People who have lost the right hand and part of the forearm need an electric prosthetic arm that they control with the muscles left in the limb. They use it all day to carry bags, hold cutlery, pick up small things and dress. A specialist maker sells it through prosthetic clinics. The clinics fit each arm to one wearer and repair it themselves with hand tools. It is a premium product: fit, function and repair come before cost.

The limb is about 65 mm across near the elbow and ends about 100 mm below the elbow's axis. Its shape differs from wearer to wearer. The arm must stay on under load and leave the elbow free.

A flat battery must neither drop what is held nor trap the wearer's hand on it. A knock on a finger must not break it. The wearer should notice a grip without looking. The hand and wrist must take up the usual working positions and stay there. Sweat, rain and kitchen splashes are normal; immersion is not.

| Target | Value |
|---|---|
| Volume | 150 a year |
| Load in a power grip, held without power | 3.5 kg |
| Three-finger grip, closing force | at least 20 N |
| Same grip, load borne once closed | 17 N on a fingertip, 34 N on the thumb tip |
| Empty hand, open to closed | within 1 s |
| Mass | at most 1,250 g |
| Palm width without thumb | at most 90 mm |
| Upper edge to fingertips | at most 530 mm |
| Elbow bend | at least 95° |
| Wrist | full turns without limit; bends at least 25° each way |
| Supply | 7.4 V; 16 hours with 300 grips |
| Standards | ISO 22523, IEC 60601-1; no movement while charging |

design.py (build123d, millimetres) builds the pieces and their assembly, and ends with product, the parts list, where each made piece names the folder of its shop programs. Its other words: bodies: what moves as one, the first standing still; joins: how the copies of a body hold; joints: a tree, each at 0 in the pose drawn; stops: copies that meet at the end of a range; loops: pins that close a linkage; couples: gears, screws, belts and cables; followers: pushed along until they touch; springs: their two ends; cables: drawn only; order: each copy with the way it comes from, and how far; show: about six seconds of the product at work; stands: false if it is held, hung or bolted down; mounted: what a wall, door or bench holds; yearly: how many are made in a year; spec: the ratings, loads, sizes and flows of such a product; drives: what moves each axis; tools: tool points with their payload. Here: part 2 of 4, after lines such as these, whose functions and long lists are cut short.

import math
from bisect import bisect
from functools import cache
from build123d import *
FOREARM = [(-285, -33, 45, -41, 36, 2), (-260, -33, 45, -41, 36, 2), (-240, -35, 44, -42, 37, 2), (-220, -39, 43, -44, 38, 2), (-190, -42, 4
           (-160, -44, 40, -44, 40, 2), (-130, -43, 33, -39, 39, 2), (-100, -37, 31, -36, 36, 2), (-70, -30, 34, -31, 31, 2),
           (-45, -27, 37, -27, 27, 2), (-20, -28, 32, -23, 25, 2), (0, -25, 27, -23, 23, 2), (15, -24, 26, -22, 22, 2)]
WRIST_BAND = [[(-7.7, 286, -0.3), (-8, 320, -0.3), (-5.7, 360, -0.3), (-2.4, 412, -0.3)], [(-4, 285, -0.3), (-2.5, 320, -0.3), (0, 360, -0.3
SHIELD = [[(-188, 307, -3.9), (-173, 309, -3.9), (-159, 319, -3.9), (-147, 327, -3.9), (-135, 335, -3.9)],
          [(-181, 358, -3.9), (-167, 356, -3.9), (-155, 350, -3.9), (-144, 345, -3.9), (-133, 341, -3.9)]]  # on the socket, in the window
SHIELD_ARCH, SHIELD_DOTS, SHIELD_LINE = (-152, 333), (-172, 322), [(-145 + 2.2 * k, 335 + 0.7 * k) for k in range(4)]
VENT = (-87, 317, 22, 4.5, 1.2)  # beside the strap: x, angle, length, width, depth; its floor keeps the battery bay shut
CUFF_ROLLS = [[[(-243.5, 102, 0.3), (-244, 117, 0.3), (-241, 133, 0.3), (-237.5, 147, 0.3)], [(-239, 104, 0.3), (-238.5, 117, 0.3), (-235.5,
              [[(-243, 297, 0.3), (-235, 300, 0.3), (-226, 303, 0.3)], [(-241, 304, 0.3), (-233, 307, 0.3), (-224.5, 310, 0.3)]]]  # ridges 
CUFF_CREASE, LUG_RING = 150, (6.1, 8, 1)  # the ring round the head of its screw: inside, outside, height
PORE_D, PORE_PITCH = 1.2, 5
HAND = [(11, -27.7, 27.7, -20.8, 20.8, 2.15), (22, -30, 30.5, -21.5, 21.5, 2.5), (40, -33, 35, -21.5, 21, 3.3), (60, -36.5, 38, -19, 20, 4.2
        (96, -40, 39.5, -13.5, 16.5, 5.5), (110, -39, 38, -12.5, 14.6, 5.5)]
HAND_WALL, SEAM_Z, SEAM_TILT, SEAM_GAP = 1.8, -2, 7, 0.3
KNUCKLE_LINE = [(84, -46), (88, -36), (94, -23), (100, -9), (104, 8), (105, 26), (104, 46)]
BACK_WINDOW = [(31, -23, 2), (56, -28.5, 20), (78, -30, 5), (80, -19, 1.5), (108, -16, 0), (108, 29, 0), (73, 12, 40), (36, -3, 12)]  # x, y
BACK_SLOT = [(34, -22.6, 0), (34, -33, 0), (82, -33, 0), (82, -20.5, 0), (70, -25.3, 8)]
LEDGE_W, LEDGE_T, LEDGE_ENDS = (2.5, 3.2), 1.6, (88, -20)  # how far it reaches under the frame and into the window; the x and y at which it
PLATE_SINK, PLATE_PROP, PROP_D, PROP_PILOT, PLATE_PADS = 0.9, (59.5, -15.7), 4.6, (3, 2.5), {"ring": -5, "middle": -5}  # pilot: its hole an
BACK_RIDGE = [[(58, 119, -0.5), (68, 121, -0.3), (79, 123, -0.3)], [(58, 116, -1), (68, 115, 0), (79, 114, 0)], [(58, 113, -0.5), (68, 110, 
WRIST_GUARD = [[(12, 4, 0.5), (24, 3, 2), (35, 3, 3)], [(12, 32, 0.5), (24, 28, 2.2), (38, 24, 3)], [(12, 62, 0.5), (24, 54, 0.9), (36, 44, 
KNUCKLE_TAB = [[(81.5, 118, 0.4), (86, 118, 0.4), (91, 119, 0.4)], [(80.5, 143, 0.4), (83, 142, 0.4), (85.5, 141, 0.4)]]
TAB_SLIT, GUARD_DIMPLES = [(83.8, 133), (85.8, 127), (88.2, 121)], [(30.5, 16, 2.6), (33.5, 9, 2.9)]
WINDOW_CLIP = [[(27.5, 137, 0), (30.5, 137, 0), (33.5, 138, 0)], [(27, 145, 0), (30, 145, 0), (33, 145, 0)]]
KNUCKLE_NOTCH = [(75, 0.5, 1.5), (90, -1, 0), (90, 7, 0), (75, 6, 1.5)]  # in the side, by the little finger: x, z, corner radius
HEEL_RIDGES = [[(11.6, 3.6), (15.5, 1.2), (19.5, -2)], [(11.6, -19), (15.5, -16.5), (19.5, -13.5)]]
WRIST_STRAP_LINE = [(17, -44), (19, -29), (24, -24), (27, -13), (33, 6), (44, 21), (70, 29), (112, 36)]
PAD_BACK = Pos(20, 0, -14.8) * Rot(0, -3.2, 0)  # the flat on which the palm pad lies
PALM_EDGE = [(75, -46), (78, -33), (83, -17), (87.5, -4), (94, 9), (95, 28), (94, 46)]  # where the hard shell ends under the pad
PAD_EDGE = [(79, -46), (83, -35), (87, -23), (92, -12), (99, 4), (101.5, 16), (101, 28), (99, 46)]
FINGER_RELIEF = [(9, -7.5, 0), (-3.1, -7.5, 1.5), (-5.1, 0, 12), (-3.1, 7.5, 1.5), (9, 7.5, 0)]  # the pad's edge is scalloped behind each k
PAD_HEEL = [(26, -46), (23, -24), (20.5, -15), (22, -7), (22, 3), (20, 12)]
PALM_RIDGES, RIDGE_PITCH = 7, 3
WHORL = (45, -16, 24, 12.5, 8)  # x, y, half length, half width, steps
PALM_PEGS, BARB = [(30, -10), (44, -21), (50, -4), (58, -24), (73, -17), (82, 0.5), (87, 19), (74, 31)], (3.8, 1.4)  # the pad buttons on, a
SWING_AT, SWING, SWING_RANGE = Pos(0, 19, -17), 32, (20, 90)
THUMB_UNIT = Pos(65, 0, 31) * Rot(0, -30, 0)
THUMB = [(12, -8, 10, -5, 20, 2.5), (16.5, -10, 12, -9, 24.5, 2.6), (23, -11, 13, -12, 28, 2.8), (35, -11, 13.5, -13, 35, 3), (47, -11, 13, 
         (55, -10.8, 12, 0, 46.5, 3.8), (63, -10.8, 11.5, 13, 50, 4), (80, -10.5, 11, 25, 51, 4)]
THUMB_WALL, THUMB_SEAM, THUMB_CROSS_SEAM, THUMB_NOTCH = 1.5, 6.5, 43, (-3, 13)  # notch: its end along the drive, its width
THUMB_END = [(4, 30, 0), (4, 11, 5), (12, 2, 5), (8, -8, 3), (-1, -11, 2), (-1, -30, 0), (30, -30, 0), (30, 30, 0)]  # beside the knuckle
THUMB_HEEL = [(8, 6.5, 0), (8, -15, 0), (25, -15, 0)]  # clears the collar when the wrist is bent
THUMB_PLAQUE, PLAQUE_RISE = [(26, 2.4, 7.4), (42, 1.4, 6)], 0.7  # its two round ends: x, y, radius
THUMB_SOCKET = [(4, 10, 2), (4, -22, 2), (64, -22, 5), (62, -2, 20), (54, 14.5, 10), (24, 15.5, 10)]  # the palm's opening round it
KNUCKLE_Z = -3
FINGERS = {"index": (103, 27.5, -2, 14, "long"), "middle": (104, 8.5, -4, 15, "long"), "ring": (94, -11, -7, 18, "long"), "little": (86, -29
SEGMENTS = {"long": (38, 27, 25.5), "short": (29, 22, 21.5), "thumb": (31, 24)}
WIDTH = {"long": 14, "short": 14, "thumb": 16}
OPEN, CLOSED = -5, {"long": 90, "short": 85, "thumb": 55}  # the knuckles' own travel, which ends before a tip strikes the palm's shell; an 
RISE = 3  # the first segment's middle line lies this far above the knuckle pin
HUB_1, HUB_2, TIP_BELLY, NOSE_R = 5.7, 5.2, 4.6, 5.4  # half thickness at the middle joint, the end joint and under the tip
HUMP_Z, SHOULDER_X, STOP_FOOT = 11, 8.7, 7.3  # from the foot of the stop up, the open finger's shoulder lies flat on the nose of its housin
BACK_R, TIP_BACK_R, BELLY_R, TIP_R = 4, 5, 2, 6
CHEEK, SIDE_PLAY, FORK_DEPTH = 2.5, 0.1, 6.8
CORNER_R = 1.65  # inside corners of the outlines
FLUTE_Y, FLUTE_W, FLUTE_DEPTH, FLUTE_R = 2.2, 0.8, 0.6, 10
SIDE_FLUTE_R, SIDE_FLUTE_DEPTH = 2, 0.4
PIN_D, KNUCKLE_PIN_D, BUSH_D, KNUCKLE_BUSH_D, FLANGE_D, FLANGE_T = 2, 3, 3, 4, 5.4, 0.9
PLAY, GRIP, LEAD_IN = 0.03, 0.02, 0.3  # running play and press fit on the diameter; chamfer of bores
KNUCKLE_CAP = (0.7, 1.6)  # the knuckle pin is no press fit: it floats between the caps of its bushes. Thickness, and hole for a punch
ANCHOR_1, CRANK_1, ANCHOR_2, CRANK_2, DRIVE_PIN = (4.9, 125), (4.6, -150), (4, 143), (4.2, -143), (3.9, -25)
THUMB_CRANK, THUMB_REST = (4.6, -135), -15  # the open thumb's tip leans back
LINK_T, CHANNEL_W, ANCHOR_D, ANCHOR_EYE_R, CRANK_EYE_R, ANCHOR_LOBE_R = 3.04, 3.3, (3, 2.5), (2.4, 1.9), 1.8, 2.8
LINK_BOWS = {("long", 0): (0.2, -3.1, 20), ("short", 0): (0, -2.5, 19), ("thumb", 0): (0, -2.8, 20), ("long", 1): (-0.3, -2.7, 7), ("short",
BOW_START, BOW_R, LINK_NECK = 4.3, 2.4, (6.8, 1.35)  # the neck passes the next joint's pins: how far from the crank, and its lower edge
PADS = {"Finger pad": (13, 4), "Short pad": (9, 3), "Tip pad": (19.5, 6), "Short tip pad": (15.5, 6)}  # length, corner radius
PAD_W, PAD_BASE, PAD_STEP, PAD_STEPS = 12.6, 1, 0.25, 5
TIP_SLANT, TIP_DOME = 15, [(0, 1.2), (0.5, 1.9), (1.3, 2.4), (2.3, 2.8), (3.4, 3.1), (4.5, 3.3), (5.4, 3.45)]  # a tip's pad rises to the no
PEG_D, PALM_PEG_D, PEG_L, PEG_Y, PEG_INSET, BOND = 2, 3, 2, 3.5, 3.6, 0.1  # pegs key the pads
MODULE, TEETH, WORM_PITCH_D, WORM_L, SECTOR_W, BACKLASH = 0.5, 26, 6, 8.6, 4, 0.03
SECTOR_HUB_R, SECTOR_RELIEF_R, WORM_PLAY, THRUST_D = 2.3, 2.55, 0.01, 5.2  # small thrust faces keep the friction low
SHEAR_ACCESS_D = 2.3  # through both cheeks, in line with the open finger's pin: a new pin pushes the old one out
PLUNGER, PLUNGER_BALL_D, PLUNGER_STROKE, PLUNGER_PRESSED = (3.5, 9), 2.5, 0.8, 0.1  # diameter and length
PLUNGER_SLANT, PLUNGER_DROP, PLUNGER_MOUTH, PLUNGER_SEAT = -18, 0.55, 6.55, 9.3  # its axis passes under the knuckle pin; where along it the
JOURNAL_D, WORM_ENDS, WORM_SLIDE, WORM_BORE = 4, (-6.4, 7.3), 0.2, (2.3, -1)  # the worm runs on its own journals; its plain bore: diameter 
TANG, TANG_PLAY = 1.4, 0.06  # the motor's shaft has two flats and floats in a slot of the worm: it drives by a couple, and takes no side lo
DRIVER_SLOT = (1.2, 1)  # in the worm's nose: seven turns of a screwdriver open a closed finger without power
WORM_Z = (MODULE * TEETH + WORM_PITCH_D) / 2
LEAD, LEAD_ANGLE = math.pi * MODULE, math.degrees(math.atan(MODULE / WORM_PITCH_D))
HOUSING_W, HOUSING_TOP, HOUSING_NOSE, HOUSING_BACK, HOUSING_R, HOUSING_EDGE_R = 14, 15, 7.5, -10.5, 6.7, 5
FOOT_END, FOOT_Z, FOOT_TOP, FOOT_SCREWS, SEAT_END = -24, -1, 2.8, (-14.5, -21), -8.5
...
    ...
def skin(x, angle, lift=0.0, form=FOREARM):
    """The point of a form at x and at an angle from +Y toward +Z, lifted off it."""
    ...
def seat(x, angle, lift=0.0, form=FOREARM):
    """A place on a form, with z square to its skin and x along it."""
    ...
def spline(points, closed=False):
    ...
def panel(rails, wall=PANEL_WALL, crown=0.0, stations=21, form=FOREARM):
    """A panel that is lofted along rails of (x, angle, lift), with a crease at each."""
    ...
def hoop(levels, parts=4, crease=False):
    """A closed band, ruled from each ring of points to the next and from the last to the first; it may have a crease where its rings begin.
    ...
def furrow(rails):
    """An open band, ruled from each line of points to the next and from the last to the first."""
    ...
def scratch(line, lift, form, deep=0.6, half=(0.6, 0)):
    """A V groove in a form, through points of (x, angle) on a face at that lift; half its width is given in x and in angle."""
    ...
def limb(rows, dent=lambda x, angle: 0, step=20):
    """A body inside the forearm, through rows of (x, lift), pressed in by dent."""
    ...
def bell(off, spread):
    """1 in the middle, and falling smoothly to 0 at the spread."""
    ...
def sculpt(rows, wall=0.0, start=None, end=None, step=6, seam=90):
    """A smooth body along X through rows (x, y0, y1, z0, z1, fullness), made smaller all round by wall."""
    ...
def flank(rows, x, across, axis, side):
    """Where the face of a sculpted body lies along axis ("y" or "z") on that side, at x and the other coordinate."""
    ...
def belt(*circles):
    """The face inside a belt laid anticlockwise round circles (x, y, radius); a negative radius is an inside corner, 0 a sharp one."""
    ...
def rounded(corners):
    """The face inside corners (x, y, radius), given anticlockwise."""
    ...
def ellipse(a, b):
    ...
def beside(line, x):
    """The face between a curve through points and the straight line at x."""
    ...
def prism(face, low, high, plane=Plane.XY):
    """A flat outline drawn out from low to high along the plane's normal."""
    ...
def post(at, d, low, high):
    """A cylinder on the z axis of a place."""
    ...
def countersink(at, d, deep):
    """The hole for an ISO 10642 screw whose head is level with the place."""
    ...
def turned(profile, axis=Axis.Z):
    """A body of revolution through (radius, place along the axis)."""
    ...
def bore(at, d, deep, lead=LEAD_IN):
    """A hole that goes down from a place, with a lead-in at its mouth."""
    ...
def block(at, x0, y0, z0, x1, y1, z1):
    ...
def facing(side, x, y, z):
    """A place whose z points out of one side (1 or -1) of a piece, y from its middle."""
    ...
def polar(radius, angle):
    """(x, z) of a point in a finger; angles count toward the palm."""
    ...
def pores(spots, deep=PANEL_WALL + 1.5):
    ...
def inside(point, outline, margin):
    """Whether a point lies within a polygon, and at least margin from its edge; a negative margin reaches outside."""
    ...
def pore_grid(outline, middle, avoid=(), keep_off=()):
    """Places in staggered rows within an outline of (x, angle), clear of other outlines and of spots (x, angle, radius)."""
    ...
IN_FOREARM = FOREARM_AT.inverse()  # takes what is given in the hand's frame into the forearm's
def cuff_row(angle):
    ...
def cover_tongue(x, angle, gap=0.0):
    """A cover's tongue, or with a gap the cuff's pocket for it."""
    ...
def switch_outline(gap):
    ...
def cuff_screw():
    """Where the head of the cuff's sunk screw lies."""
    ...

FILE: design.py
def make_cuff():
    def ring(edge, shift, lift, bulges=False):
        return [skin(cuff_row(a)[edge] + shift, a, lift + bulges * cuff_row(a)[3]) for a in range(CUFF_CREASE, CUFF_CREASE + 360, 10)]

    slot, tongues = CUFF_BOSS_D / 2 + 0.3, [at for spots in TONGUES.values() for at in spots]
    band = [(cuff_row(a)[0], a) for a in range(170, 501, 10)] + [(cuff_row(a)[1] + 1, a) for a in range(500, 169, -10)]
    with BuildPart() as cuff:
        add(hoop([ring(0, 0, -0.2), ring(0, -1.2, 0.6), ring(1, 1, -0.4), ring(1, 0, 1, True), ring(2, 1.5, 0.4, True), ring(2, 0, -0.4), ring(2, 0.4, -1.3), ring(2, 2.5, -2), ring(1, 0, -2.2), ring(0, 0, -2)], crease=True))
        add([panel(rails, crown=0.9, stations=9) for rails in CUFF_ROLLS])
        add([prism(belt((0, 0, slot), (12, 0, slot)), -3, 0).moved(seat(*at)) for at in (LUG, CUFF_SCREW)] + [cover_tongue(*at, gap=0.3) for at in tongues], mode=Mode.SUBTRACT)
        add(prism(belt((0, 0, 3.8), (-8, 0, 4.5)), LUG[2], LUG_TOP).moved(seat(*LUG[:2])))
        add(post(seat(*LUG[:2], LUG_TOP), LUG_RING[1], -1, LUG_RING[2]))
        add([post(seat(*LUG), 3.4, -3, 5), post(seat(*LUG[:2], LUG_TOP), LUG_RING[0], 0, 5), countersink(cuff_screw(), 2, 4)], mode=Mode.SUBTRACT)
        add(pores(pore_grid(band, 335, keep_off=[(CUFF_SCREW[0], CUFF_SCREW[1] + 360, 5)])), mode=Mode.SUBTRACT, clean=False)
    return cuff.part


def electrode_seats():
    """They lean with the taper of the cup, so that all three contacts stand proud of its wall and press on the liner's conductive patches."""
    return [seat(*at, lift) * Rot(0, tilt, 0) for at, lift, tilt in zip(ELECTRODES, ELECTRODE_SEATS, ELECTRODE_TILTS)]


def electrode_ears():
    return [at * Pos(side * EAR, 0, 0) for at in electrode_seats() for side in (-1, 1)]


def cover_inserts():
    return [seat(x, a, LOW_SEAT if tab else HIGH_SEAT) for spots in FIXINGS.values() for x, a, tab in spots] + [seat(*at[:2], LOW_SEAT) for at in STRAP_SCREWS + LID_EARS] + electrode_ears()


def arm_inserts(socket):
    """The top of each M2 insert in the socket, or else in the frame."""
    boards = [seat(*HUB_AT) * Pos(*at) for at in HUB_HOLES] + [SERVICE_AT * Pos(*at, POWER_Z) for at in POWER_HOLES]
    return [at for at in cover_inserts() + boards + [seat(*CUFF_SCREW)] if on_socket(at) == socket]


def wrist_screws(radius):
    """Places on the radial screws of the wrist housing, in the hand's frame."""
    return [Pos(WRIST_SCREW_X, 0, 0) * Rot(a - 90, 0, 0) * Pos(0, 0, radius) for a in WRIST_SCREWS]


def shield_marks():
    dots = [seat(*SHIELD_DOTS) * Pos(2.4 * k, 2.4 * (j + k % 2 / 2)) for k in range(-2, 3) for j in (-1, 0, 1)]
    return [post(at, PORE_D, -4.6, 0) for at in dots + [seat(*at) for at in SHIELD_LINE]]


def spigot(gap=0.0):
    """The oval end of the socket, which is bonded into the frame."""
    a, b, length = SPIGOT
    y0, y1, z0, z1, _ = curve(FOREARM, SPLICE_X)
    return prism(ellipse(a + gap, b + gap), SPLICE_X - 2, SPLICE_X + length + gap, Plane.YZ).moved(Pos(0, (y0 + y1) / 2, (z0 + z1) / 2))


def on_socket(at):
    return at.position.X < SPLICE_X


def cover_posts(socket):
    """The bosses and props that carry the covers, on the socket or else on the frame."""
    bosses = [post(at, BOSS_D, -2.6 if socket else -5.5, 0) for at in cover_inserts() if on_socket(at) == socket]
    return bosses + [post(seat(*at), 5, SOCKET_OUT - 1, -2.8) for at in PROPS if on_socket(seat(*at)) == socket]


def insert_holes(socket):
    """Blind, so that no metal meets the liner and no water enters the bay; the screws of the high bosses reach a little further."""
    high = [seat(x, a, HIGH_SEAT).position for spots in FIXINGS.values() for x, a, tab in spots if not tab]
    return [post(at, d, low, top) for at in arm_inserts(socket) for d, low, top in ((3, -3, 1), (2.2, -4.5 if at.position in high else -3.7, -2))]


def duct():
    """The way of the leads from the socket's outside to the bay; z points outward from its knee."""
    mouth, knee, _ = DUCT
    return Location(Plane(skin(*knee), seat(*knee).y_axis.direction, skin(*mouth) - skin(*knee)))


def bung_seat():
    """The middle of the bung, which is square to the bay's end wall, and squeezed over its whole length; z points at the socket."""
    knee = duct().position
    return Location(Plane((SPLICE_X + BUNG[2] / 2, knee.Y, knee.Z), duct().x_axis.direction.project_to_plane(Plane.YZ), (-1, 0, 0)))


def cup_lifts(x, angle):
    """The outside and the inside of the cup's wall."""
    outside, inner = curve(CUP, x)
    dents = [(*SADDLE, *HUB_AT[:2])] + [(*ELECTRODE_FLAT, *at) for at in ELECTRODES]
    return outside, inner - sum(deep * bell(x - at, along) * bell((angle - a + 180) % 360 - 180, around) for deep, along, around, at, a in dents)


def cup_ring(end, share, below, wall, sunk=0.0):
    """A ring of the cup, that share of the way from the plane x = end to so far below the brim; wall is 0 on its outside and 1 on its inside."""
    points = []
    for a in range(180, 540, 10):
        x = end + share * (cuff_row(a)[2] + BRIM_UNDER + below - end)
        outside, inner = cup_lifts(x, a)
        points.append(skin(x, a, outside + wall * (inner - outside) - sunk))
    return Wire([spline(points, closed=True)])


def cup_inside(sunk=0.0, floor=0.0):
    """Rings of the wall and of the domed floor, from the brim down, of the cup or of what lines it."""
    start, dome = CUP[-2][0] - floor / 2, []
    for k, (x, lift) in enumerate(CUP_FLOOR):
        dome.append(Wire([spline([skin(x - floor * (k + 5) / 8, a, lift - sunk + cup_lifts(x, a)[1] - curve(CUP, x)[1]) for a in range(180, 540, 10)], closed=True)]))
    wall = [cup_ring(start, 1 - k / 8, BRIM[-1][0], 1, sunk) for k in range(9)]
    return [wall, [wall[-1], *dome]]


def vessel(outside, lip, inner):
    """A cup from runs of rings for its outside and its inside, each from the mouth down to a flat end, and the rings of the lip between them."""
    walls = [*map(Shell.make_loft, outside), Shell.make_loft([outside[0][0], *lip, inner[0][0]], ruled=True), *map(Shell.make_loft, inner)]
    return Solid(Shell([Face(outside[-1][-1]), *(face for wall in walls for face in wall.faces()), Face(inner[-1][-1])]))


def liner_lock():
    """The place of the lock's catch: z points up the liner's pin, x at the release button."""
    x, way, button = CUP_FLOOR[-1][0], Vector(LINER_WAY).normalized(), skin(*SHIELD_ARCH, SHIELD[0][0][2])
    floor = (skin(x, 0) + skin(x, 180)) / 2
    middle = floor + way * (button - floor).dot(way)
    return Location(Plane(middle, button - middle, way)), (button - middle).length


LINER_LOCK_AT, RELEASE_TOP = liner_lock()


def make_socket():
    """The cup for the wearer's limb; within the covers it is shaped to each wearer."""
    (length, width, _), (lock_d, _, lock_top), (button_d, button_h, stem_d) = ELECTRODE, LINER_LOCK, RELEASE
    hub, release, rib = [v + 0.5 * side for v, side in zip(HUB_BOARD, (-1, -1, 1, 1))], LINER_LOCK_AT * ALONG_X, button_d / 2 + END_WALL
    hollow = limb([(x, SOCKET_OUT - END_WALL) for x in (CUP_FLOOR[-1][0] + END_WALL, SPLICE_X - 16, SPLICE_X - END_WALL)])
    with BuildPart() as socket:
        add(vessel([[cup_ring(SPLICE_X, 1 - k / 16, *BRIM[0]) for k in range(17)]], [cup_ring(0, 1, *row) for row in BRIM[1:-1]], cup_inside()))
        add([spigot(), panel(SHIELD, crown=0.6, stations=9)])
        add(shield_marks(), mode=Mode.SUBTRACT)
        add(hollow.cut(post(LINER_LOCK_AT, lock_d + 2 * END_WALL, -40, 20), block(LINER_LOCK_AT, 0, -rib, -rib, 50, rib, 20), post(duct(), DUCT[2] + END_WALL, -12, 30)), mode=Mode.SUBTRACT)
        add([post(Pos(skin(SPLICE_X, a, -13)) * ALONG_X, 8, -END_WALL - 1, 1) for a in END_DRAINS], mode=Mode.SUBTRACT)
        # the lock goes in from the far end, and the liner draws it against the floor
        add([post(LINER_LOCK_AT, lock_d + 0.3, -40, lock_top), post(LINER_LOCK_AT, LINER_BOSS[0] + 1, 0, 20), block(LINER_LOCK_AT, 0, -2, -40, CATCH_STEM[1] + 0.5, 2, 0)], mode=Mode.SUBTRACT)
        add([post(release, stem_d + 0.6, 0, 50), post(release, button_d + 0.8, RELEASE_TOP - button_h - CATCH_TRAVEL - 0.5, 50)], mode=Mode.SUBTRACT)
        # seats of hub board, covers, cuff, electrodes and vibrator
        add([block(seat(*HUB_AT), *hub[:2], -2.2, *hub[2:], 0), *cover_posts(True), *[post(seat(*at), CUFF_BOSS_D, -3, 0) for at in (LUG, CUFF_SCREW)]])
        add([block(at, -length / 2 - 0.3, -width / 2 - 0.3, -9, length / 2 + 0.3, width / 2 + 0.3, 7) for at in electrode_seats()], mode=Mode.SUBTRACT)
        add([prism(belt((-EAR, 0, 3.7), (EAR, 0, 3.7)), 0, 7).moved(at) for at in electrode_seats()], mode=Mode.SUBTRACT)
        add([block(seat(*HUB_AT), *hub[:2], 0, *hub[2:], 3), post(seat(*VIBRATOR_AT), 10.3, 0, 3), post(duct(), DUCT[2], -6, 30)], mode=Mode.SUBTRACT)
        add([*insert_holes(True), post(seat(*LUG), 4, -3.1, 1)], mode=Mode.SUBTRACT)
    return socket.part


def make_release_button():
    """It lies level with the shield, and is bonded on the stem of the lock's catch; z = 0 is the liner's pin."""
    (button_d, button_h, stem_d), (catch_d, catch_end) = RELEASE, CATCH_STEM
    start = LINER_LOCK[0] / 2 + CATCH_TRAVEL + 0.3
    with BuildPart() as button:
        with BuildSketch(Plane.XY.offset(RELEASE_TOP)):
            Circle(button_d / 2)
        extrude(amount=-button_h)
        fillet(button.edges().sort_by(Axis.Z)[-1], 1)
        with BuildSketch(Plane.XY.offset(start)):
            Circle(stem_d / 2)
        extrude(amount=RELEASE_TOP - button_h - start)
        add(bore(Pos(0, 0, start) * FLIP, catch_d + BOND, catch_end - start), mode=Mode.SUBTRACT)
    return button.part


def frame_skin(lift=SOCKET_OUT):
    return limb([(x, lift + max(x + 36, 0) / 16) for x in range(SPLICE_X, 14, 12)])


def hatch(wider=0.0):
    """The opening of the battery bay, drawn out through the frame's wall."""
    (back, front, wide, narrow), waist = HATCH, BATTERY_X + BATTERY[0] / 2 + 0.5
    half = [(back, wide / 2, 2), (waist, wide / 2, 0), (front, narrow / 2, 2)]
    outline = rounded([(x, -y, r) for x, y, r in half] + half[::-1])
    return prism(Face(outline.outer_wire().offset_2d(wider)) if wider else outline, 0 if wider else POWER_Z, 60).moved(SERVICE_AT)


def make_battery_lid():
    ears = [prism(belt((0, 0, BOSS_D / 2), (TAB_L, 0, BOSS_D / 2 + 2)), -12, 0).moved(seat(x, a) * Rot(0, 0, bearing)) for x, a, bearing in LID_EARS]
    with BuildPart() as lid:
        add([hatch(LID_RIM), *ears])
        add(frame_skin(LID_LIFT), mode=Mode.INTERSECT)
        add(frame_skin(LID_LIFT - LID_T), mode=Mode.SUBTRACT)
        add([post(seat(x, a), BOSS_D - 1, LOW_SEAT, LOW_SEAT + 1) for x, a, _ in LID_EARS])
        add([countersink(seat(x, a, LOW_SEAT + TAB_T), 2, 4) for x, a, _ in LID_EARS], mode=Mode.SUBTRACT)
    return lid.part


def make_forearm_frame():
    """The battery bay and the seat of the wrist; paint seals its pores."""
    (length, width, height), (sleeve, back, front) = BATTERY, WRIST_SLEEVE
    wrist, face, cell_end, floor = IN_FOREARM * ALONG_X, WRIST_FACE - WRIST_FLANGE[1], BATTERY_X + length / 2 + 0.5, -height / 2 - TAPE[2]
    bay = limb([(BAY[0] + (BAY[1] - BAY[0]) * k / 10, BAY_IN) for k in range(11)])
    shelf = block(SERVICE_AT, BAY[0] - 1, -40, floor - 2, cell_end, 40, floor)
    bars = [block(SERVICE_AT, start, -40, POWER_Z - 7, end, 40, POWER_Z) for start, end in ((BAY[0] - 1, cell_end - length - 1), (cell_end, HATCH[1] - 1))]  # they stop the battery and carry the power board
    with BuildPart() as frame:
        add(frame_skin())
        add([block(IN_FOREARM, face, -60, -60, 40, 60, 60), spigot(0.15)], mode=Mode.SUBTRACT)
        add(bay.cut(shelf, *bars), mode=Mode.SUBTRACT)
        with BuildSketch(Plane(seat(*VENT[:2], SOCKET_OUT - VENT[4]))):
            SlotOverall(*VENT[2:4], rotation=8)
        extrude(amount=3, mode=Mode.SUBTRACT)
        add([panel(WRIST_BAND, wall=3.6, stations=13), *cover_posts(False), prism(switch_outline(0), -4, 0).moved(seat(*SWITCH_AT)), post(seat(*INLET_AT), INLET_BUSH[1] + 3.4, -6, 0)])
        add(turned([(0, back), (sleeve - 2, back), (sleeve, back + 2), (sleeve, front), (0, front)]).moved(wrist))
        add([hatch(), block(SERVICE_AT, cell_end - length - 1, -HATCH[2] / 2, floor, cell_end, HATCH[2] / 2, POWER_Z + 1), bore(bung_seat() * FLIP * Pos(0, 0, BUNG[2] / 2), BUNG[1], BUNG[2])], mode=Mode.SUBTRACT)
        add([bore(wrist * Pos(0, 0, face), WRIST_SEAT_D, face - WRIST_BACK + CAP_T + 2.5, 0.6), post(wrist, WRIST_FLANGE[0] + 0.6, face, 10), post(wrist, LEAD_WAY_D, WRIST_BACK - CAP_T - SLIP_RING_L - 3, 0)], mode=Mode.SUBTRACT)
        add([post(IN_FOREARM * at, d, low, high) for at in wrist_screws(WRIST_SCREW_SEAT) for d, low, high in ((3.4, -5, 1), (SCREW_SEAL[1] + 0.5, 0, 15))], mode=Mode.SUBTRACT)
        add([block(seat(*SWITCH_AT), -4.25, -6.75, -3, 4.25, 6.75, 1), block(seat(*SWITCH_AT), -4.6, -7.4, -12, 4.6, 7.4, -2)], mode=Mode.SUBTRACT)
        add([post(seat(*INLET_AT), INLET_BUSH[0] + 0.4, -12, 1), post(seat(*INLET_AT), INLET_BUSH[1], -INLET_BUSH[2], 1), *insert_holes(False)], mode=Mode.SUBTRACT)
    return frame.part

# ---------------------------------------------------------------- Hand covers

SEAM = Plane(Pos(0, 0, SEAM_Z) * Rot(-SEAM_TILT, 0, 0))
LOCK_AT = facing(1, LOCK_X, 0, LOCK_Z)  # z runs along the lock pin, the way in which it is pushed
THUMB_SLANT = Plane(SWING_AT * Rot(-90 - sum(SWING_RANGE) / 2, 0, 0))  # Z points along the middle of the thumb's swing


@cache
def hand(wall=0.0):
    return sculpt(HAND, wall, HAND[0][0] - (wall > 0), HAND[-1][0] + (wall > 0))


def thumb_socket(deep, wider=0):
    return prism(rounded([(x + wider, y + wider * (y > 0 and x > 20), r) for x, y, r in THUMB_SOCKET]), -deep, 40, THUMB_SLANT)


def button_hole():
    return post(LOCK_AT, BUTTON_D + 0.8, BUTTON_ENDS[0] - 3, BUTTON_ENDS[1] + LOCK_TRAVEL)


def button_guard():
    outside, dish, proud = GUARD
    rim, r = BUTTON_ENDS[0] + proud, outside / 2
    return turned([(0, rim + 1.5), (BUTTON_D / 2, rim + 1.5), (dish / 2, rim), (r - 0.5, rim), (r, rim + 1), (r, rim + 7), (0, rim + 7)]).moved(LOCK_AT)


def knuckle_notch():
    return prism(rounded(KNUCKLE_NOTCH), 35, 45, Plane.XZ)


def cover_bosses(spots):
    """Posts from a back cover down to the chassis, and the holes for their inserts."""
    return ([post(Pos(*at), 6, PLATE_TOP, 30) & hand(HAND_WALL) for at in spots],
            [post(Pos(*at), d, PLATE_TOP - 1, PLATE_TOP + deep) for at in spots for d, deep in ((3.5, 4), (2.7, 6))])


def back_window(wider=0.0):
    outline = rounded(BACK_WINDOW)
    return prism(Face(outline.outer_wire().offset_2d(wider)) if wider else outline, 7, 30)

def make_back_frame():
    bosses, holes = cover_bosses(FRAME_SCREWS)
    (under, into), level = LEDGE_W, PLATE_SINK + HAND_WALL + 0.05
    band = (back_window(under) & block(HERE, 0, LEDGE_ENDS[1], 0, LEDGE_ENDS[0], 40, 31)).cut(back_window(-into))
    ledge = [(part & hand(HAND_WALL)).cut(hand(level + LEDGE_T)) for part in band.solids()]
    with BuildPart() as frame:
        add(hand())
        add(prism(beside(WRIST_STRAP_LINE, 120), -20, 30).cut(hand(0.7)), mode=Mode.SUBTRACT)  # the band round the wrist and down the thumb side stands proud
        add([panel(WRIST_GUARD, 4, stations=9, form=HAND), panel(KNUCKLE_TAB, 1.7, 0.3, stations=5, form=HAND), panel(WINDOW_CLIP, 1.7, 0.3, stations=5, form=HAND), button_guard()])
        add([scratch(TAB_SLIT, 0.6, HAND, 0.9), *[post(seat(*at, HAND), 2, -0.8, 2) for at in GUARD_DIMPLES]], mode=Mode.SUBTRACT)
        add(hand(HAND_WALL + 0.3), mode=Mode.SUBTRACT)
        add(ledge)
        split(bisect_by=SEAM.offset(SEAM_GAP / 2))
        add(prism(beside(KNUCKLE_LINE, 120), -20, 30), mode=Mode.SUBTRACT)
        add([back_window().cut(hand(level)), knuckle_notch()], mode=Mode.SUBTRACT)
        add(bosses)
        add([*holes, button_hole()], mode=Mode.SUBTRACT)
        add(block(Pos(*SUPPLY_PLUG, DRIVER_Z), -5, -8.6, 0, 4.2, 8.6, 7.5), mode=Mode.SUBTRACT)  # room over three plugs
        add([block(Pos(*DRIVER_PLUGS[name], DRIVER_Z), -4.3, -3, 0, 4.3, 2.9, high) for name, high in (("thumb", 4.9), ("little", 6.5))], mode=Mode.SUBTRACT)
    return frame.part


def make_back_plate():
    bosses, holes = cover_bosses(LID_SCREWS)
    lip, (pilot_d, pilot_l) = [(x - 5, y) for x, y in KNUCKLE_LINE], PROP_PILOT
    feet = [(PLATE_PROP, PLATE_TOP)] + [(on_plate(name, x, 0), KNUCKLE_Z + HOUSING_TOP) for name, x in PLATE_PADS.items()]
    with BuildPart() as plate:
        add(hand(PLATE_SINK))
        add(prism(beside(lip, 120), 7, 30).cut(hand(1.5)), mode=Mode.SUBTRACT)  # the lip over the knuckles
        add(panel(BACK_RIDGE, 2.2, stations=7, form=HAND))
        add(hand(PLATE_SINK + HAND_WALL), mode=Mode.SUBTRACT)
        add(back_window(-0.7), mode=Mode.INTERSECT)
        add(prism(beside(KNUCKLE_LINE, 120), -20, 30), mode=Mode.SUBTRACT)
        add(prism(rounded(BACK_SLOT), 7, 30), mode=Mode.SUBTRACT)
        add(bosses + [post(Pos(*at), PROP_D, low, flank(HAND, *at, "z", 1) - HAND_WALL - 0.3) for at, low in feet])
        add(turned([(0, 0), (pilot_d / 2 - 0.1, 0), (pilot_d / 2 - 0.1, 0.5 - pilot_l), (pilot_d / 2 - 0.6, -pilot_l), (0, -pilot_l)]).moved(Pos(*PLATE_PROP, PLATE_TOP)))
        add(holes, mode=Mode.SUBTRACT)
    return plate.part


def pad_room(gap):
    """Where the palm pad lies."""
    heel = [(x - gap, y) for x, y in PAD_HEEL] + [(30, 46)]
    return prism(beside(heel, 125), -40, 0).split(Plane(PAD_BACK).offset(0), keep=Keep.BOTTOM)


def pad_level(x):
    return PAD_BACK.position.Z + (x - PAD_BACK.position.X) * math.tan(math.radians(-PAD_BACK.orientation.Y))


def make_palm_shell():
    screws = FRAME_SCREWS + LID_SCREWS
    floor = prism(beside([(x - HAND_WALL, y) for x, y in PAD_HEEL] + [(28, 46)], 125), -40, 0).split(Plane(PAD_BACK).offset(HAND_WALL), keep=Keep.BOTTOM)
    side = [Location(Plane((x, flank(HAND, x, z, "y", -1), z), z_dir=(0, -1, 0))) for k in range(20) for j in range(4)
            for x, z in [(25 + k * PORE_PITCH / 2, -1 - (j + k % 2 / 2) * PORE_PITCH * 0.8)] if z > pad_level(x) + 3]
    heel = [Location(Plane((x, y, flank(HAND, x, y, "z", -1)), z_dir=(0, 0, -1))) for k in range(3) for j in range(4 - k) for x, y in [(13.2 + 2.1 * k, -0.5 - (j + k / 2) * PORE_PITCH)]]
    ridges = [furrow([[on_palm(x, y + shift, sunk) for x, y in line] for shift, sunk in ((-1.4, 0.4), (0, -0.8), (1.4, 0.4), (0, 1))]) for line in HEEL_RIDGES]
    with BuildPart() as shell:
        add(hand())
        add([button_guard(), *ridges])
        add([pad_room(0.3), knuckle_notch()], mode=Mode.SUBTRACT)
        add(hand(HAND_WALL).cut(floor), mode=Mode.SUBTRACT)
        split(bisect_by=SEAM.offset(-SEAM_GAP / 2), keep=Keep.BOTTOM)
        add(prism(beside(KNUCKLE_LINE, 120), -30, 30), mode=Mode.SUBTRACT)
        add(prism(beside([(PALM_EDGE[0][0], -37.6), *PALM_EDGE[1:-1], (PALM_EDGE[-1][0], 36.2)], 120), -30, 30), mode=Mode.SUBTRACT)
        add(thumb_socket(15, 1.5), mode=Mode.SUBTRACT)
        add([post(Pos(x, y), 7.4, pad_level(x) + 0.5, PLATE_Z) for x, y in screws])
        add([post(Pos(*at), d, -20, top) for at in screws for d, top in ((5.2, SHELL_SEAT), (2.8, 0))], mode=Mode.SUBTRACT)
        add([button_hole(), *[post(at, PALM_PEG_D, -1, 3) for at in palm_pegs()]], mode=Mode.SUBTRACT)
        add([prism(belt(*[(*on_plate(name, x, 0), 3) for x in FOOT_SCREWS]), -20, PLATE_Z) for name in FINGERS], mode=Mode.SUBTRACT)  # each finger unscrews through its slot
        add(pores(side + heel), mode=Mode.SUBTRACT, clean=False)
    return shell.part


def palm_pegs():
    return [Location(Plane((x, y, pad_level(x)), z_dir=Plane(PAD_BACK).z_dir)) for x, y in PALM_PEGS]


def on_palm(x, y, sunk=0.0):
    return Vector(x, y, flank(HAND, x, y, "z", -1) + sunk)


def make_palm_pad():
    x, y, a, b, steps = WHORL
    crest = Pos(on_palm(x, y)) * Rot(-9, -3, -4)
    whorl = [Solid.extrude(ellipse(a * (1 - k / steps * 0.95), b * (1 - k / steps)).moved(crest * Pos(0, 0, -0.6 - 3 * (1 - (1 - k / steps) ** 1.5))), Plane(PAD_BACK).z_dir * (10 if k == 0 else 1.5)) for k in range(steps)]
    edge = [(curve([(v, u) for u, v in PAD_EDGE], v)[0], v) for v in range(-30, 31, 5)]
    ridges = [furrow([[on_palm(u - k * RIDGE_PITCH + shift, v, sunk if abs(v) < 30 else sunk - 0.9) for u, v in edge if v > -31 + 5 * max(k - 3, 0)] for shift, sunk in ((-1, -0.4), (0, 0.7), (1, -0.4))]) for k in range(1, PALM_RIDGES + 1)]
    dimples = [post(Pos(on_palm(u, v)), 1.3, -1, 0.7) for k in range(19) for j in range(10) for u, v in [(75 - 1.9 * k, -9 + 3.8 * (j + k % 2 / 2))]
               if math.hypot((u - x) / a, (v - y) / b) > 1.1 and not inside(tuple(THUMB_SLANT.to_local_coords(on_palm(u, v)))[:2], [p[:2] for p in THUMB_SOCKET], -1.6)]
    shank, (barb_d, barb_l) = (PALM_PEG_D - BOND) / 2, BARB
    peg = turned([(0, -0.5), (shank, -0.5), (shank, HAND_WALL), (barb_d / 2, HAND_WALL + 0.3), (shank - 0.3, HAND_WALL + barb_l), (0, HAND_WALL + barb_l)])
    with BuildPart() as pad:
        add([hand(), *whorl])
        add(pad_room(0), mode=Mode.INTERSECT)
        add(prism(beside(PAD_EDGE, 125), -30, 0), mode=Mode.SUBTRACT)
        add([prism(rounded(FINGER_RELIEF), -30, 0).moved(knuckle(name)) for name in FINGERS], mode=Mode.SUBTRACT)
        add(thumb_socket(20), mode=Mode.SUBTRACT)
        add([peg.moved(at) for at in palm_pegs()])
        add(ridges, mode=Mode.SUBTRACT, clean=False)
        add(dimples, mode=Mode.SUBTRACT, clean=False)
    return pad.part


# ---------------------------------------------------------------- Thumb covers

THENAR = Plane(origin=(42, 12, 7), x_dir=(cosd(41), 0, sind(41)), z_dir=(0, 1, 0))  # the flat under the thumb's pad
THENAR_HALF, THENAR_PEGS, THENAR_RIM = (22, 8.5), (-12, 14), (1.5, 1.9)  # the rim round the pad: reach and height


def cover_screws(side, y):
    """Places on the screws that hold the thumb's covers to its bracket, y off its middle."""
    return [THUMB_UNIT * Pos(x, 0, FOOT_Z - BRACKET_T / 2) * Rot(-90 * side, 0, 0) * Pos(0, 0, y) for x in COVER_SCREWS]


@cache
def thumb_hood():
    """The hollow body that both covers of the thumb are cut from."""
    end, width = THUMB_NOTCH
    with BuildPart() as hood:
        add(sculpt(THUMB, step=3, seam=270))
        add(sculpt(THUMB, THUMB_WALL, THUMB[0][0] + THUMB_WALL, THUMB[-1][0] + 1, step=3, seam=270), mode=Mode.SUBTRACT)
        add(prism(rounded([(-20, 6.5, 0), (-20, -20, 0), (20, -20, 0), (17, -13.5, 0), (0, 1, 0), (-5, 6.5, 0)]), 5, 64, Plane.YZ), mode=Mode.SUBTRACT)  # open toward the post
        add(scratch([(THUMB_CROSS_SEAM, a) for a in range(20, 161, 7)], 0, THUMB, 0.45), mode=Mode.SUBTRACT)
        add(prism(rounded(THUMB_HEEL), -20, 20, Plane.XZ), mode=Mode.SUBTRACT)
        add(prism(rounded(THUMB_END), -20, 20, Plane.XZ).moved(THUMB_UNIT), mode=Mode.SUBTRACT)
        add(block(THUMB_UNIT, -7.5, -8.9, -30, 20, 8.9, 3), mode=Mode.SUBTRACT)  # the way of the bending thumb
        add(prism(belt((end + width / 2 - 1, 0, width / 2 - 1), (10, 0, width / 2 + 1)), 8, 25).moved(THUMB_UNIT), mode=Mode.SUBTRACT)
    return hood.part


def plaque_room(gap=0.0):
    """The raised plaque belongs to the thumb's cover, and the seam runs round it."""
    return prism(belt(*[(x, y, r + gap) for x, y, r in THUMB_PLAQUE]), 16, 60)


def thumb_pores(low, high):
    """Perforations round the thumb's knuckle, between two y."""
    spots = [seat(x, a, 0, THUMB) for k in range(13) for j in range(17) for x, a in [(THUMB_CROSS_SEAM + 2 + k * PORE_PITCH * 0.38, (j + k % 2 / 2) * PORE_PITCH * 2.3)]]
    spots = [(at, (THUMB_UNIT.inverse() * at).position) for at in spots if math.dist(tuple(at.position)[:2], THUMB_PLAQUE[1][:2]) > THUMB_PLAQUE[1][2] + 1.3]
    return pores([at for at, p in spots if low < at.position.Y < high and p.Z > 3 and p.X < (2 if abs(p.Y) > 8.2 else THUMB_NOTCH[0] - 1.5)], 2.2)


def make_thumb_cover():
    plaque = (plaque_room() & sculpt(THUMB, -PLAQUE_RISE, step=3, seam=270)).cut(sculpt(THUMB, THUMB_WALL - 0.2, step=3, seam=270))
    with BuildPart() as cover:
        add(thumb_hood())
        split(bisect_by=Plane.ZX.offset(THUMB_SEAM - SEAM_GAP / 2), keep=Keep.BOTTOM)
        add(plaque.split(Plane(THUMB_UNIT).offset(WORM_Z + MOTOR_D / 2 + 0.4)))  # it passes over the motor
        add([post(at, 5.6, 0, 2.8) for at in cover_screws(-1, BRACKET_W / 2)])
        add([countersink(at, 2, 5) for at in cover_screws(-1, BRACKET_W / 2 + 3)], mode=Mode.SUBTRACT)
        add(thumb_pores(-20, THUMB_SEAM - 1.3), mode=Mode.SUBTRACT, clean=False)
    return cover.part


def make_thenar_shell():
    a, b = THENAR_HALF
    with BuildPart() as shell:
        add(thumb_hood())
        split(bisect_by=Plane.ZX.offset(THUMB_SEAM + SEAM_GAP / 2))
        add(plaque_room(SEAM_GAP), mode=Mode.SUBTRACT)
        add(prism(ellipse(a + THENAR_RIM[0], b + THENAR_RIM[0]), -2, THENAR_RIM[1], THENAR).split(Plane.XY.offset(0.3 - POST_TOP)))  # it clears the chassis
        add(prism(ellipse(a + 0.4, b + 0.4), 0, 5, THENAR), mode=Mode.SUBTRACT)
        add([post(at, 5.6, 0, 3.6) for at in cover_screws(1, BRACKET_W / 2)])
        add([countersink(at, 2, 5) for at in cover_screws(1, BRACKET_W / 2 + 3)], mode=Mode.SUBTRACT)
        add([post(Location(THENAR) * Pos(x, 2), PALM_PEG_D, -4, 1) for x in THENAR_PEGS], mode=Mode.SUBTRACT)
        add(thumb_pores(THUMB_SEAM + 1.3, 20), mode=Mode.SUBTRACT, clean=False)
    return shell.part


def make_thenar_pad():
    a, b = THENAR_HALF
    with BuildPart() as pad:
        for k in range(7):
            with BuildSketch(), Locations((-1.3 * k, 0)):
                Ellipse(a - 2.9 * k, b - 1.15 * k)
            extrude(amount=1.4 + 0.3 * k)
        with Locations(*[(x, 2) for x in THENAR_PEGS]):
            Cylinder((PALM_PEG_D - BOND) / 2, PEG_L, align=(Align.CENTER, Align.CENTER, Align.MAX))
    return pad.part


# ---------------------------------------------------------------- Fingers: each segment has its origin on its own pivot, X along it and Z toward its back

def tongue_w(kind, k):
    """The width of segment k where it enters the fork before it."""
    return (WIDTH[kind] if k else HOUSING_W) - 2 * (CHEEK + SIDE_PLAY)


def coupled(joint, anchor, crank, bend, rest=0):
    """How far a crossed link turns the next joint when this one is bent."""
    reach = math.dist(polar(*anchor), [j + c for j, c in zip(joint, polar(crank[0], crank[1] + rest))])
    dx, dz = (j - a for j, a in zip(joint, polar(anchor[0], anchor[1] - bend)))
    span = math.hypot(dx, dz)
    return -math.degrees(math.atan2(dz, dx) + math.acos((reach ** 2 - span ** 2 - crank[0] ** 2) / (2 * span * crank[0]))) - crank[1]


def linkages(kind):
    """For each link of a digit: the far joint, the anchor, the crank, and the far joint's angle when the digit is open."""
    if kind == "thumb":
        return [((SEGMENTS[kind][0], RISE), ANCHOR_1, THUMB_CRANK, THUMB_REST)]
    return [((SEGMENTS[kind][0], RISE), ANCHOR_1, CRANK_1, 0), ((SEGMENTS[kind][1], 0), ANCHOR_2, CRANK_2, 0)]


def link_length(kind, k):
    joint, anchor, crank, rest = linkages(kind)[k]
    return math.dist(polar(*anchor), [j + c for j, c in zip(joint, polar(crank[0], crank[1] + rest))])


def pad_name(kind, k):
    if k == len(SEGMENTS[kind]) - 1:
        return "Tip pad" if kind == "long" else "Short tip pad"
    return "Finger pad" if kind == "long" else "Short pad"


def tip_slope(kind):
    """The slanted face under a fingertip, from where it leaves the belly; x runs along it."""
    length = PADS[pad_name(kind, len(SEGMENTS[kind]) - 1)][0]
    return Pos(SEGMENTS[kind][-1] - 0.2 - length * cosd(TIP_SLANT), 0, -TIP_BELLY) * Rot(0, -TIP_SLANT, 0)


def pad_seat(kind, k):
    """Where the middle of a segment's pad lies; z points out of the pad."""
    half = PADS[pad_name(kind, k)][0] / 2
    if k == len(SEGMENTS[kind]) - 1:
        return tip_slope(kind) * Pos(half, 0, 0) * FLIP
    return (Pos(7.8 + half, 0, -HUB_2) if k else Pos(SEGMENTS[kind][0] - 7.5 - half, 0, RISE - HUB_1)) * FLIP


def pegs(name):
    reach = PADS[name][0] / 2 - PEG_INSET
    return [(reach, -PEG_Y), (-reach, PEG_Y)]


PLUNGER_AXIS = Rot(0, PLUNGER_SLANT, 0) * Pos(0, 0, -PLUNGER_DROP)  # x runs along the plunger, into the first segment
PLUNGER_AT = PLUNGER_AXIS * Pos(PLUNGER_MOUTH, 0, 0) * ALONG_X * FLIP  # its mouth; z points at the sector


def by_plunger(x, z):
    """(x, z) in the first segment of a point along and above its plunger's axis."""
    at = (PLUNGER_AXIS * Pos(x, 0, z)).position
    return at.X, at.Z


def stop_x(z):
    """The first segment's shoulder leans back by as much as the finger opens."""
    return (HOUSING_NOSE - z * sind(OPEN)) / cosd(OPEN)


@cache
def segment(kind, k):
    """The layout of a digit's segment k, all in (x, z): both the piece and its programs are made from it."""
    length, last = SEGMENTS[kind][k], k == len(SEGMENTS[kind]) - 1
    if k == 0:
        top, belly = RISE + HUB_1, RISE - HUB_1
        hump = [(0.45 * length + 7.7, top + 14, -14), (0.3 * length + 1.5, HUMP_Z - 10, 10)]
        shut = ANCHOR_1[1] - CLOSED[kind]  # the notch meets the link's anchor pin, and ends the finger's fold
        notch = [*(a + b for a, b in zip(polar(ANCHOR_1[0], shut), polar(CORNER_R - ANCHOR_D[0] / 2, shut + 90))), -CORNER_R]
        holes = [(0, 0, KNUCKLE_PIN_D + PLAY), (*polar(*DRIVE_PIN), PIN_D), (length, RISE, BUSH_D)]
        holes += [(length + polar(*ANCHOR_2)[0], RISE + polar(*ANCHOR_2)[1], ANCHOR_D[1])] * (kind != "thumb")
        under = [by_plunger(x, 0.35 - PLUNGER[0] / 2) for x in (0, PLUNGER_MOUTH + PLUNGER[1])]
        return dict(outline=belt((0, 0, 3.1), notch, (notch[0] + CORNER_R + 0.1, notch[1] - 0.2, 0), (stop_x(belly), belly, 0), (length, RISE, HUB_1), *hump, (stop_x(HUMP_Z), HUMP_Z, 0),
                                 (stop_x(STOP_FOOT), STOP_FOOT, 0), (SHOULDER_X - CORNER_R, 5.2, -CORNER_R), (3, 1, 3.2)),
                    back=belt((length + 9, -12, 0), (length + 9, top, 0), *hump, (-9, HUMP_Z, 0), (-9, -12, 0)), back_r=BACK_R, belly=belly, holes=holes, fork=length - FORK_DEPTH,
                    relief=belt((-9, -9, 0), (stop_x(-9), -9, 0), (stop_x(14), 14, 0), (-9, 14, 0)), root=([by_plunger(PLUNGER_SEAT, z) for z in (-9, 5)], SECTOR_W + SIDE_PLAY),
                    roof=[*under, (length - FORK_DEPTH, top - 1.4)],
                    flutes=[((9.5, HUMP_Z), (hump[1][0], HUMP_Z)), ((hump[0][0] - 2, top + 0.1), (length - 4, top))], side=(SHOULDER_X + 3.5, length - 8, RISE - 1.2))
    crank, hub, belly = linkages(kind)[k - 1][2], HUB_2 if k == 2 else HUB_1, -TIP_BELLY if last else -HUB_2
    far = (length - NOSE_R, -1, NOSE_R) if last else (length, 0, HUB_2)
    barrel, notch = (0, 0, hub - 0.1), (*polar(ANCHOR_2[0] + 0.3, 44), -CORNER_R)
    tail = [barrel, (*polar(*crank), 2.1)] + ([(0, 0, TIP_BELLY)] if last else [(0, 0, 2.3), notch, (notch[0] + CORNER_R, belly, 0)])
    shoulder = [(hub + (0.3 if last else 1.3), -7, 0), (0, 0, -hub - 0.3), (3.6, math.sqrt((hub + 0.31) ** 2 - 3.6 ** 2), 0), (3.6, 9, 0)]
    fall = math.atan2(-far[1], far[0]) + math.asin((barrel[2] - far[2]) / math.hypot(*far[:2]))
    rear, front = [(x, (barrel[2] - x * math.sin(fall)) / math.cos(fall), 0) for x in (-9, length + 9)]
    nose = [(length, -12, 0), far] if last else [(length + 9, -12, 0), front]
    outline = belt(*tail, *[(length, belly, 0)] * last, far)
    if last:
        start = tip_slope(kind).position.X
        outline = outline.split(Plane((start, belly), z_dir=(-sind(TIP_SLANT), cosd(TIP_SLANT), 0)))
    return dict(outline=outline, back=belt(*nose, rear, (-9, -12, 0)), back_r=TIP_BACK_R if last else BACK_R, belly=belly,
                holes=[(0, 0, PIN_D), (*polar(*crank), PIN_D)] + [(length, 0, BUSH_D)] * (not last), fork=None if last else length - FORK_DEPTH,
                relief=belt((-9, 9, 0), *shoulder[::-1][:2], (0, 0, -hub - 0.3), shoulder[0], (-9, -7, 0)), root=([(5.2, -7), (5.2, 8)], CHANNEL_W), roof=None if last else [(0, 3.9), (length, 3.9)],
                flutes=[((6, hub - 0.3), (length - (7.5 if last else 4), far[1] + far[2] + 0.1))], side=None if last else (9.5, length - 5.5, -0.9))


def tip_outline(kind):
    """A fingertip seen from its back."""
    half, length = WIDTH[kind] / 2, SEGMENTS[kind][-1]
    return rounded([(-9, -half, 0), (length, -half, TIP_R), (length, half, TIP_R), (-9, half, 0)])


def slit(floor, width, out):
    """A saw cut in the middle of a segment, from a floor of (x, z) outward."""
    corners = floor + [(x + out[0], z + out[1]) for x, z in (floor[-1], floor[0])]
    return prism(Face(Wire.make_polygon(corners)), -width / 2, width / 2, Plane.XZ)


def make_segment(kind, k):
    s, half, tongue, length = segment(kind, k), WIDTH[kind] / 2, tongue_w(kind, k) / 2, SEGMENTS[kind][k]
    with BuildPart() as back:
        add(prism(s["back"], -half, half, Plane.XZ))
        fillet([e for e in back.edges() if abs(e.center().Y) > 1 and e.center().Z > -11 and -8.9 < e.center().X < length + 8.9], s["back_r"])
    with BuildSketch(Plane.YZ.offset(-9)) as belly:
        with Locations((0, s["belly"])):
            Rectangle(2 * half, BELLY_R, align=(Align.CENTER, Align.MIN))
            RectangleRounded(2 * half, 4 * BELLY_R, BELLY_R, align=(Align.CENTER, Align.MIN), mode=Mode.SUBTRACT)
    with BuildPart() as part:
        add(prism(s["outline"], -half, half, Plane.XZ))
        add(back.part, mode=Mode.INTERSECT)
        extrude(belly.sketch, amount=length + 18, dir=(1, 0, 0), mode=Mode.SUBTRACT)
        add([prism(s["relief"], low, high, Plane.XZ) for low, high in ((tongue, half), (-half, -tongue))], mode=Mode.SUBTRACT)
        add(slit(*s["root"], (-18, 0)), mode=Mode.SUBTRACT)
        if not s["fork"]:
            slope = tip_slope(kind)
            extrude(belly.sketch.moved(slope * Pos(0, 0, TIP_BELLY)), amount=length + 9, dir=Plane(slope).x_dir, mode=Mode.SUBTRACT)
            add(prism(tip_outline(kind), -9, 14), mode=Mode.INTERSECT)
        else:
            add([block(HERE, s["fork"], CHEEK - half, -9, length + 9, half - CHEEK, 14), slit(s["roof"], CHANNEL_W, (0, -16))], mode=Mode.SUBTRACT)
        if k == 0:
            r, deep = (PLUNGER[0] + BOND) / 2, PLUNGER[1]  # the plunger's seat ends in the drill's point
            add(turned([(0, 0), (r, 0), (r, -deep), (0, -deep - r * cosd(59) / sind(59))]).moved(PLUNGER_AT), mode=Mode.SUBTRACT)
        add([bore(facing(side, x, tongue if x < length / 2 else half, z), d, half) for x, z, d in s["holes"] for side in (1, -1)], mode=Mode.SUBTRACT)
        add([post(pad_seat(kind, k) * Pos(*at), PEG_D, -PEG_L - 0.3, 1) for at in pegs(pad_name(kind, k))], mode=Mode.SUBTRACT)
        for ends in s["flutes"]:
            cut = belt(*[(x, z + FLUTE_R - FLUTE_DEPTH, FLUTE_R) for x, z in ends])
            add([prism(cut, y - FLUTE_W / 2, y + FLUTE_W / 2, Plane.XZ) for y in (FLUTE_Y, -FLUTE_Y)], mode=Mode.SUBTRACT)
        if s["side"]:
            start, end, z = s["side"]
            half_slot = belt((start, 0, SIDE_FLUTE_R), (end, 0, SIDE_FLUTE_R)).split(Plane.XZ)
            add([Solid.revolve(half_slot, 360, Axis.X).moved(Pos(0, side * (half + SIDE_FLUTE_R - SIDE_FLUTE_DEPTH), z) * Rot(90, 0, 0)) for side in (1, -1)], mode=Mode.SUBTRACT)
    return part.part


def link_outline(kind, k):
    """A link is bowed so that it passes under the joint behind it."""
    length, (top, low, end), (neck, under), r = link_length(kind, k), LINK_BOWS[kind, k], LINK_NECK, BOW_R
    lower = [(x, low + 1.5, 1.5) for x in (BOW_START - 1, end - 0.5)] + [(length - x, -r - under, -r) for x in (neck, neck / 2)[k:]]
    return belt((0, 0, ANCHOR_EYE_R[k]), *lower, (length, 0, CRANK_EYE_R), *[(x, top + r, -r) for x in (end, BOW_START)])


def make_link(kind, k):
    with BuildPart() as link:
        with BuildSketch():
            add(link_outline(kind, k))
        extrude(amount=LINK_T)
        add([bore(Pos(x, 0, 0) * FLIP, d + PLAY, LINK_T) for x, d in ((0, ANCHOR_D[k]), (link_length(kind, k), PIN_D))], mode=Mode.SUBTRACT)
    return link.part


def bush_profile(outside, pin):
    """(radius, z) of a flanged bush; z = 0 is the face of the cheek."""
    r, hole, flange = (outside + GRIP) / 2, (pin + PLAY) / 2, FLANGE_D / 2
    return [(hole, -CHEEK), (r - 0.2, -CHEEK), (r, 0.2 - CHEEK), (r, 0), (flange, 0), (flange, FLANGE_T - 0.5), (flange - 0.5, FLANGE_T), (hole + LEAD_IN, FLANGE_T), (hole, FLANGE_T - LEAD_IN)]


def make_turned(profile):
    with BuildPart() as part:
        with BuildSketch(Plane.XZ):
            with BuildLine():
                Polyline(profile, close=True)
            make_face()
        revolve(axis=Axis.Z)
    return part.part


def make_joint_bush():
    return make_turned(bush_profile(BUSH_D, PIN_D))


def knuckle_bush_profile():
    (cap, punch), hole = KNUCKLE_CAP, (KNUCKLE_PIN_D + PLAY) / 2
    return [(hole + EDGE_BREAK, -CHEEK), *bush_profile(KNUCKLE_BUSH_D, KNUCKLE_PIN_D)[1:7], (punch / 2, FLANGE_T), (punch / 2, FLANGE_T - cap), (hole, FLANGE_T - cap), (hole, EDGE_BREAK - CHEEK)]


def make_knuckle_bush():
    return make_turned(knuckle_bush_profile())


def make_pad(name):
    """A finger's pad lies on z = 0 and rises in contour steps."""
    (length, corner), half = PADS[name], min(PADS[name][0], PAD_W) / 2
    steps = TIP_DOME if "tip" in name.lower() else [(k * (half - 0.9) / PAD_STEPS, PAD_BASE + k * PAD_STEP) for k in range(PAD_STEPS + 1)]
    with BuildPart() as pad:
        for inset, height in steps:
            with BuildSketch():
                RectangleRounded(length - 2 * inset, PAD_W - 2 * inset, min(max(corner - 0.85 * inset, 0.8), half - inset - 0.05))
            extrude(amount=height)
        with Locations(*pegs(name)):
            Cylinder((PEG_D - BOND) / 2, PEG_L, align=(Align.CENTER, Align.CENTER, Align.MAX))
    return pad.part


# ---------------------------------------------------------------- Digit drive

def housing_outline():
    return belt((0, 0, HOUSING_R), (HOUSING_NOSE, FORK_ROOF, 0), (HOUSING_NOSE, HOUSING_TOP, 0), (HOUSING_BACK, HOUSING_TOP, 0), (HOUSING_BACK - CORNER_R, FOOT_TOP + CORNER_R, -CORNER_R),
                (FOOT_END, FOOT_TOP, 0), (FOOT_END, FOOT_Z, 0), (SEAT_END + 0.2, FOOT_Z - CORNER_R, -CORNER_R), (*polar(*ANCHOR_1), ANCHOR_LOBE_R))


def box_outline(x0, y0, x1, y1, r):
    return rounded([(x0, y0, r), (x1, y0, r), (x1, y1, r), (x0, y1, r)])


def fork_slot():
    return box_outline(FORK_BACK, CHEEK - HOUSING_W / 2, HOUSING_NOSE + 3, HOUSING_W / 2 - CHEEK, CORNER_R)


def gear_slot():
    length, width, _, r = GEAR_SLOT
    return box_outline(-length / 2, -width / 2, length / 2, width / 2, r)


HOUSING_HOLES, SHEAR_ACCESS = [(0, 0, KNUCKLE_BUSH_D), (*polar(*ANCHOR_1), ANCHOR_D[0])], polar(DRIVE_PIN[0], DRIVE_PIN[1] + OPEN)
GUIDE_TAPPED = HOUSING_NOSE - GUIDE_X - 1.5 * GUIDE_THREAD[1]


def make_knuckle_housing():
    half = HOUSING_W / 2
    nose, back = Pos(HOUSING_NOSE, 0, WORM_Z) * ALONG_X, Pos(HOUSING_BACK, 0, WORM_Z) * ALONG_X * FLIP
    with BuildPart() as housing:
        add(prism(housing_outline(), -half, half, Plane.XZ))
        fillet(housing.edges().filter_by(Axis.X).group_by(Axis.Z)[-1], HOUSING_EDGE_R)
        add([prism(fork_slot(), -9, FORK_ROOF), prism(gear_slot(), 0, GEAR_SLOT[2])], mode=Mode.SUBTRACT)
        add([bore(nose, GUIDE_THREAD[0], GUIDE_TAPPED, EDGE_BREAK), bore(nose, FRONT_GUIDE_D, HOUSING_NOSE - GUIDE_X)], mode=Mode.SUBTRACT)
        add([bore(nose, CHAMBER_D, HOUSING_NOSE - CHAMBER_BACK), bore(nose, REAR_GUIDE_D, 16)], mode=Mode.SUBTRACT)
        add(bore(back, MOTOR_THREAD[0], THREAD_FLOOR - HOUSING_BACK), mode=Mode.SUBTRACT)
        add([bore(facing(side, x, half, z), d, half) for x, z, d in HOUSING_HOLES for side in (1, -1)], mode=Mode.SUBTRACT)
        add(post(facing(1, SHEAR_ACCESS[0], 0, SHEAR_ACCESS[1]), SHEAR_ACCESS_D, -half, half), mode=Mode.SUBTRACT)
        add([bore(Pos(x, 0, FOOT_Z) * FLIP, 2.5, FOOT_TOP - FOOT_Z) for x in FOOT_SCREWS], mode=Mode.SUBTRACT)
    return housing.part


def rear_guide_profile():
    """(radius, x) of the bronze guides that carry the worm and take its thrust."""
    hole, r = JOURNAL_D / 2, (REAR_GUIDE_D + GRIP) / 2
    return [(hole, THREAD_FLOOR), (r - 0.2, THREAD_FLOOR), (r, THREAD_FLOOR + 0.2), (r, CHAMBER_BACK), (GUIDE_FLANGE_D / 2, CHAMBER_BACK), (GUIDE_FLANGE_D / 2, -GUIDE_X),
            (hole + EDGE_BREAK, -GUIDE_X), (hole, -GUIDE_X - EDGE_BREAK)]


def front_guide_profile():
    hole, pilot, r, (mouth, deep) = JOURNAL_D / 2, (FRONT_GUIDE_D - PLAY) / 2, GUIDE_THREAD[0] / 2, GUIDE_MOUTH
    start = HOUSING_NOSE - GUIDE_THREAD_L
    return [(hole + EDGE_BREAK, GUIDE_X), (pilot, GUIDE_X), (pilot, start), (r, start + r - pilot), (r, HOUSING_NOSE), (mouth / 2, HOUSING_NOSE), (mouth / 2, HOUSING_NOSE - deep),
            (hole, HOUSING_NOSE - deep), (hole, GUIDE_X + EDGE_BREAK)]


def make_rear_guide():
    return make_turned(rear_guide_profile())


def make_front_guide():
    width, deep = GUIDE_SLOT
    with BuildPart() as guide:
        add(turned(front_guide_profile()))
        with BuildSketch(Plane.XY.offset(HOUSING_NOSE)):
            Rectangle(2 * GUIDE_THREAD[0], width)
        extrude(amount=-deep, mode=Mode.SUBTRACT)
    return guide.part


def worm_groove(radius):
    """Width of the worm's groove at a radius."""
    return LEAD / 2 + WORM_PLAY + 2 * (radius - WORM_PITCH_D / 2) * math.tan(math.radians(20))


def worm_end(side):
    """(radius, z) of the worm's blank, from its nose (1) or its tail (-1) to the tips of its thread."""
    journal, end, face = (JOURNAL_D - PLAY) / 2, WORM_ENDS[side > 0], side * WORM_L / 2
    return [(journal - 0.2, end), (journal, end - side * 0.2), (journal, face), (THRUST_D / 2, face), (WORM_PITCH_D / 2 + MODULE, face - side * MODULE)]

def make_worm():
    tip, root, (tail, nose), (bore_d, bore_end) = WORM_PITCH_D / 2 + MODULE, WORM_PITCH_D / 2 - 1.25 * MODULE, WORM_ENDS, WORM_BORE
    with BuildSketch(Plane.XZ) as section:
        Polygon(*[(r, side * worm_groove(r) / 2) for r, side in ((root, -1), (tip + 0.1, -1), (tip + 0.1, 1), (root, 1))], align=None)
    turn = sweep(section.sketch, Helix(LEAD, LEAD, root), is_frenet=True)
    with BuildPart() as worm:
        add(turned([(0, tail), *worm_end(-1), *worm_end(1)[::-1], (0, nose)]).rotate(Axis.Z, 45))
        for k in range(-4, 3):
            add(turn.moved(Pos(0, 0, (k + 0.5) * LEAD)), mode=Mode.SUBTRACT)
        with BuildSketch(Plane.XY.offset(tail)):  # for the tang of the gear motor's shaft
            Circle((SHAFT_D + WORM_SLIDE) / 2)
            Rectangle(TANG + TANG_PLAY, JOURNAL_D, mode=Mode.INTERSECT)
        extrude(amount=nose - tail, mode=Mode.SUBTRACT)
        add(post(HERE, bore_d, bore_end, nose), mode=Mode.SUBTRACT)
        with BuildSketch(Plane.XY.offset(nose)):
            Rectangle(2 * JOURNAL_D, DRIVER_SLOT[0])
        extrude(amount=-DRIVER_SLOT[1], mode=Mode.SUBTRACT)
    return worm.part


BALL_AT = PLUNGER_AT * Pos(0, 0, PLUNGER_STROKE - PLUNGER_PRESSED - PLUNGER_BALL_D / 2)
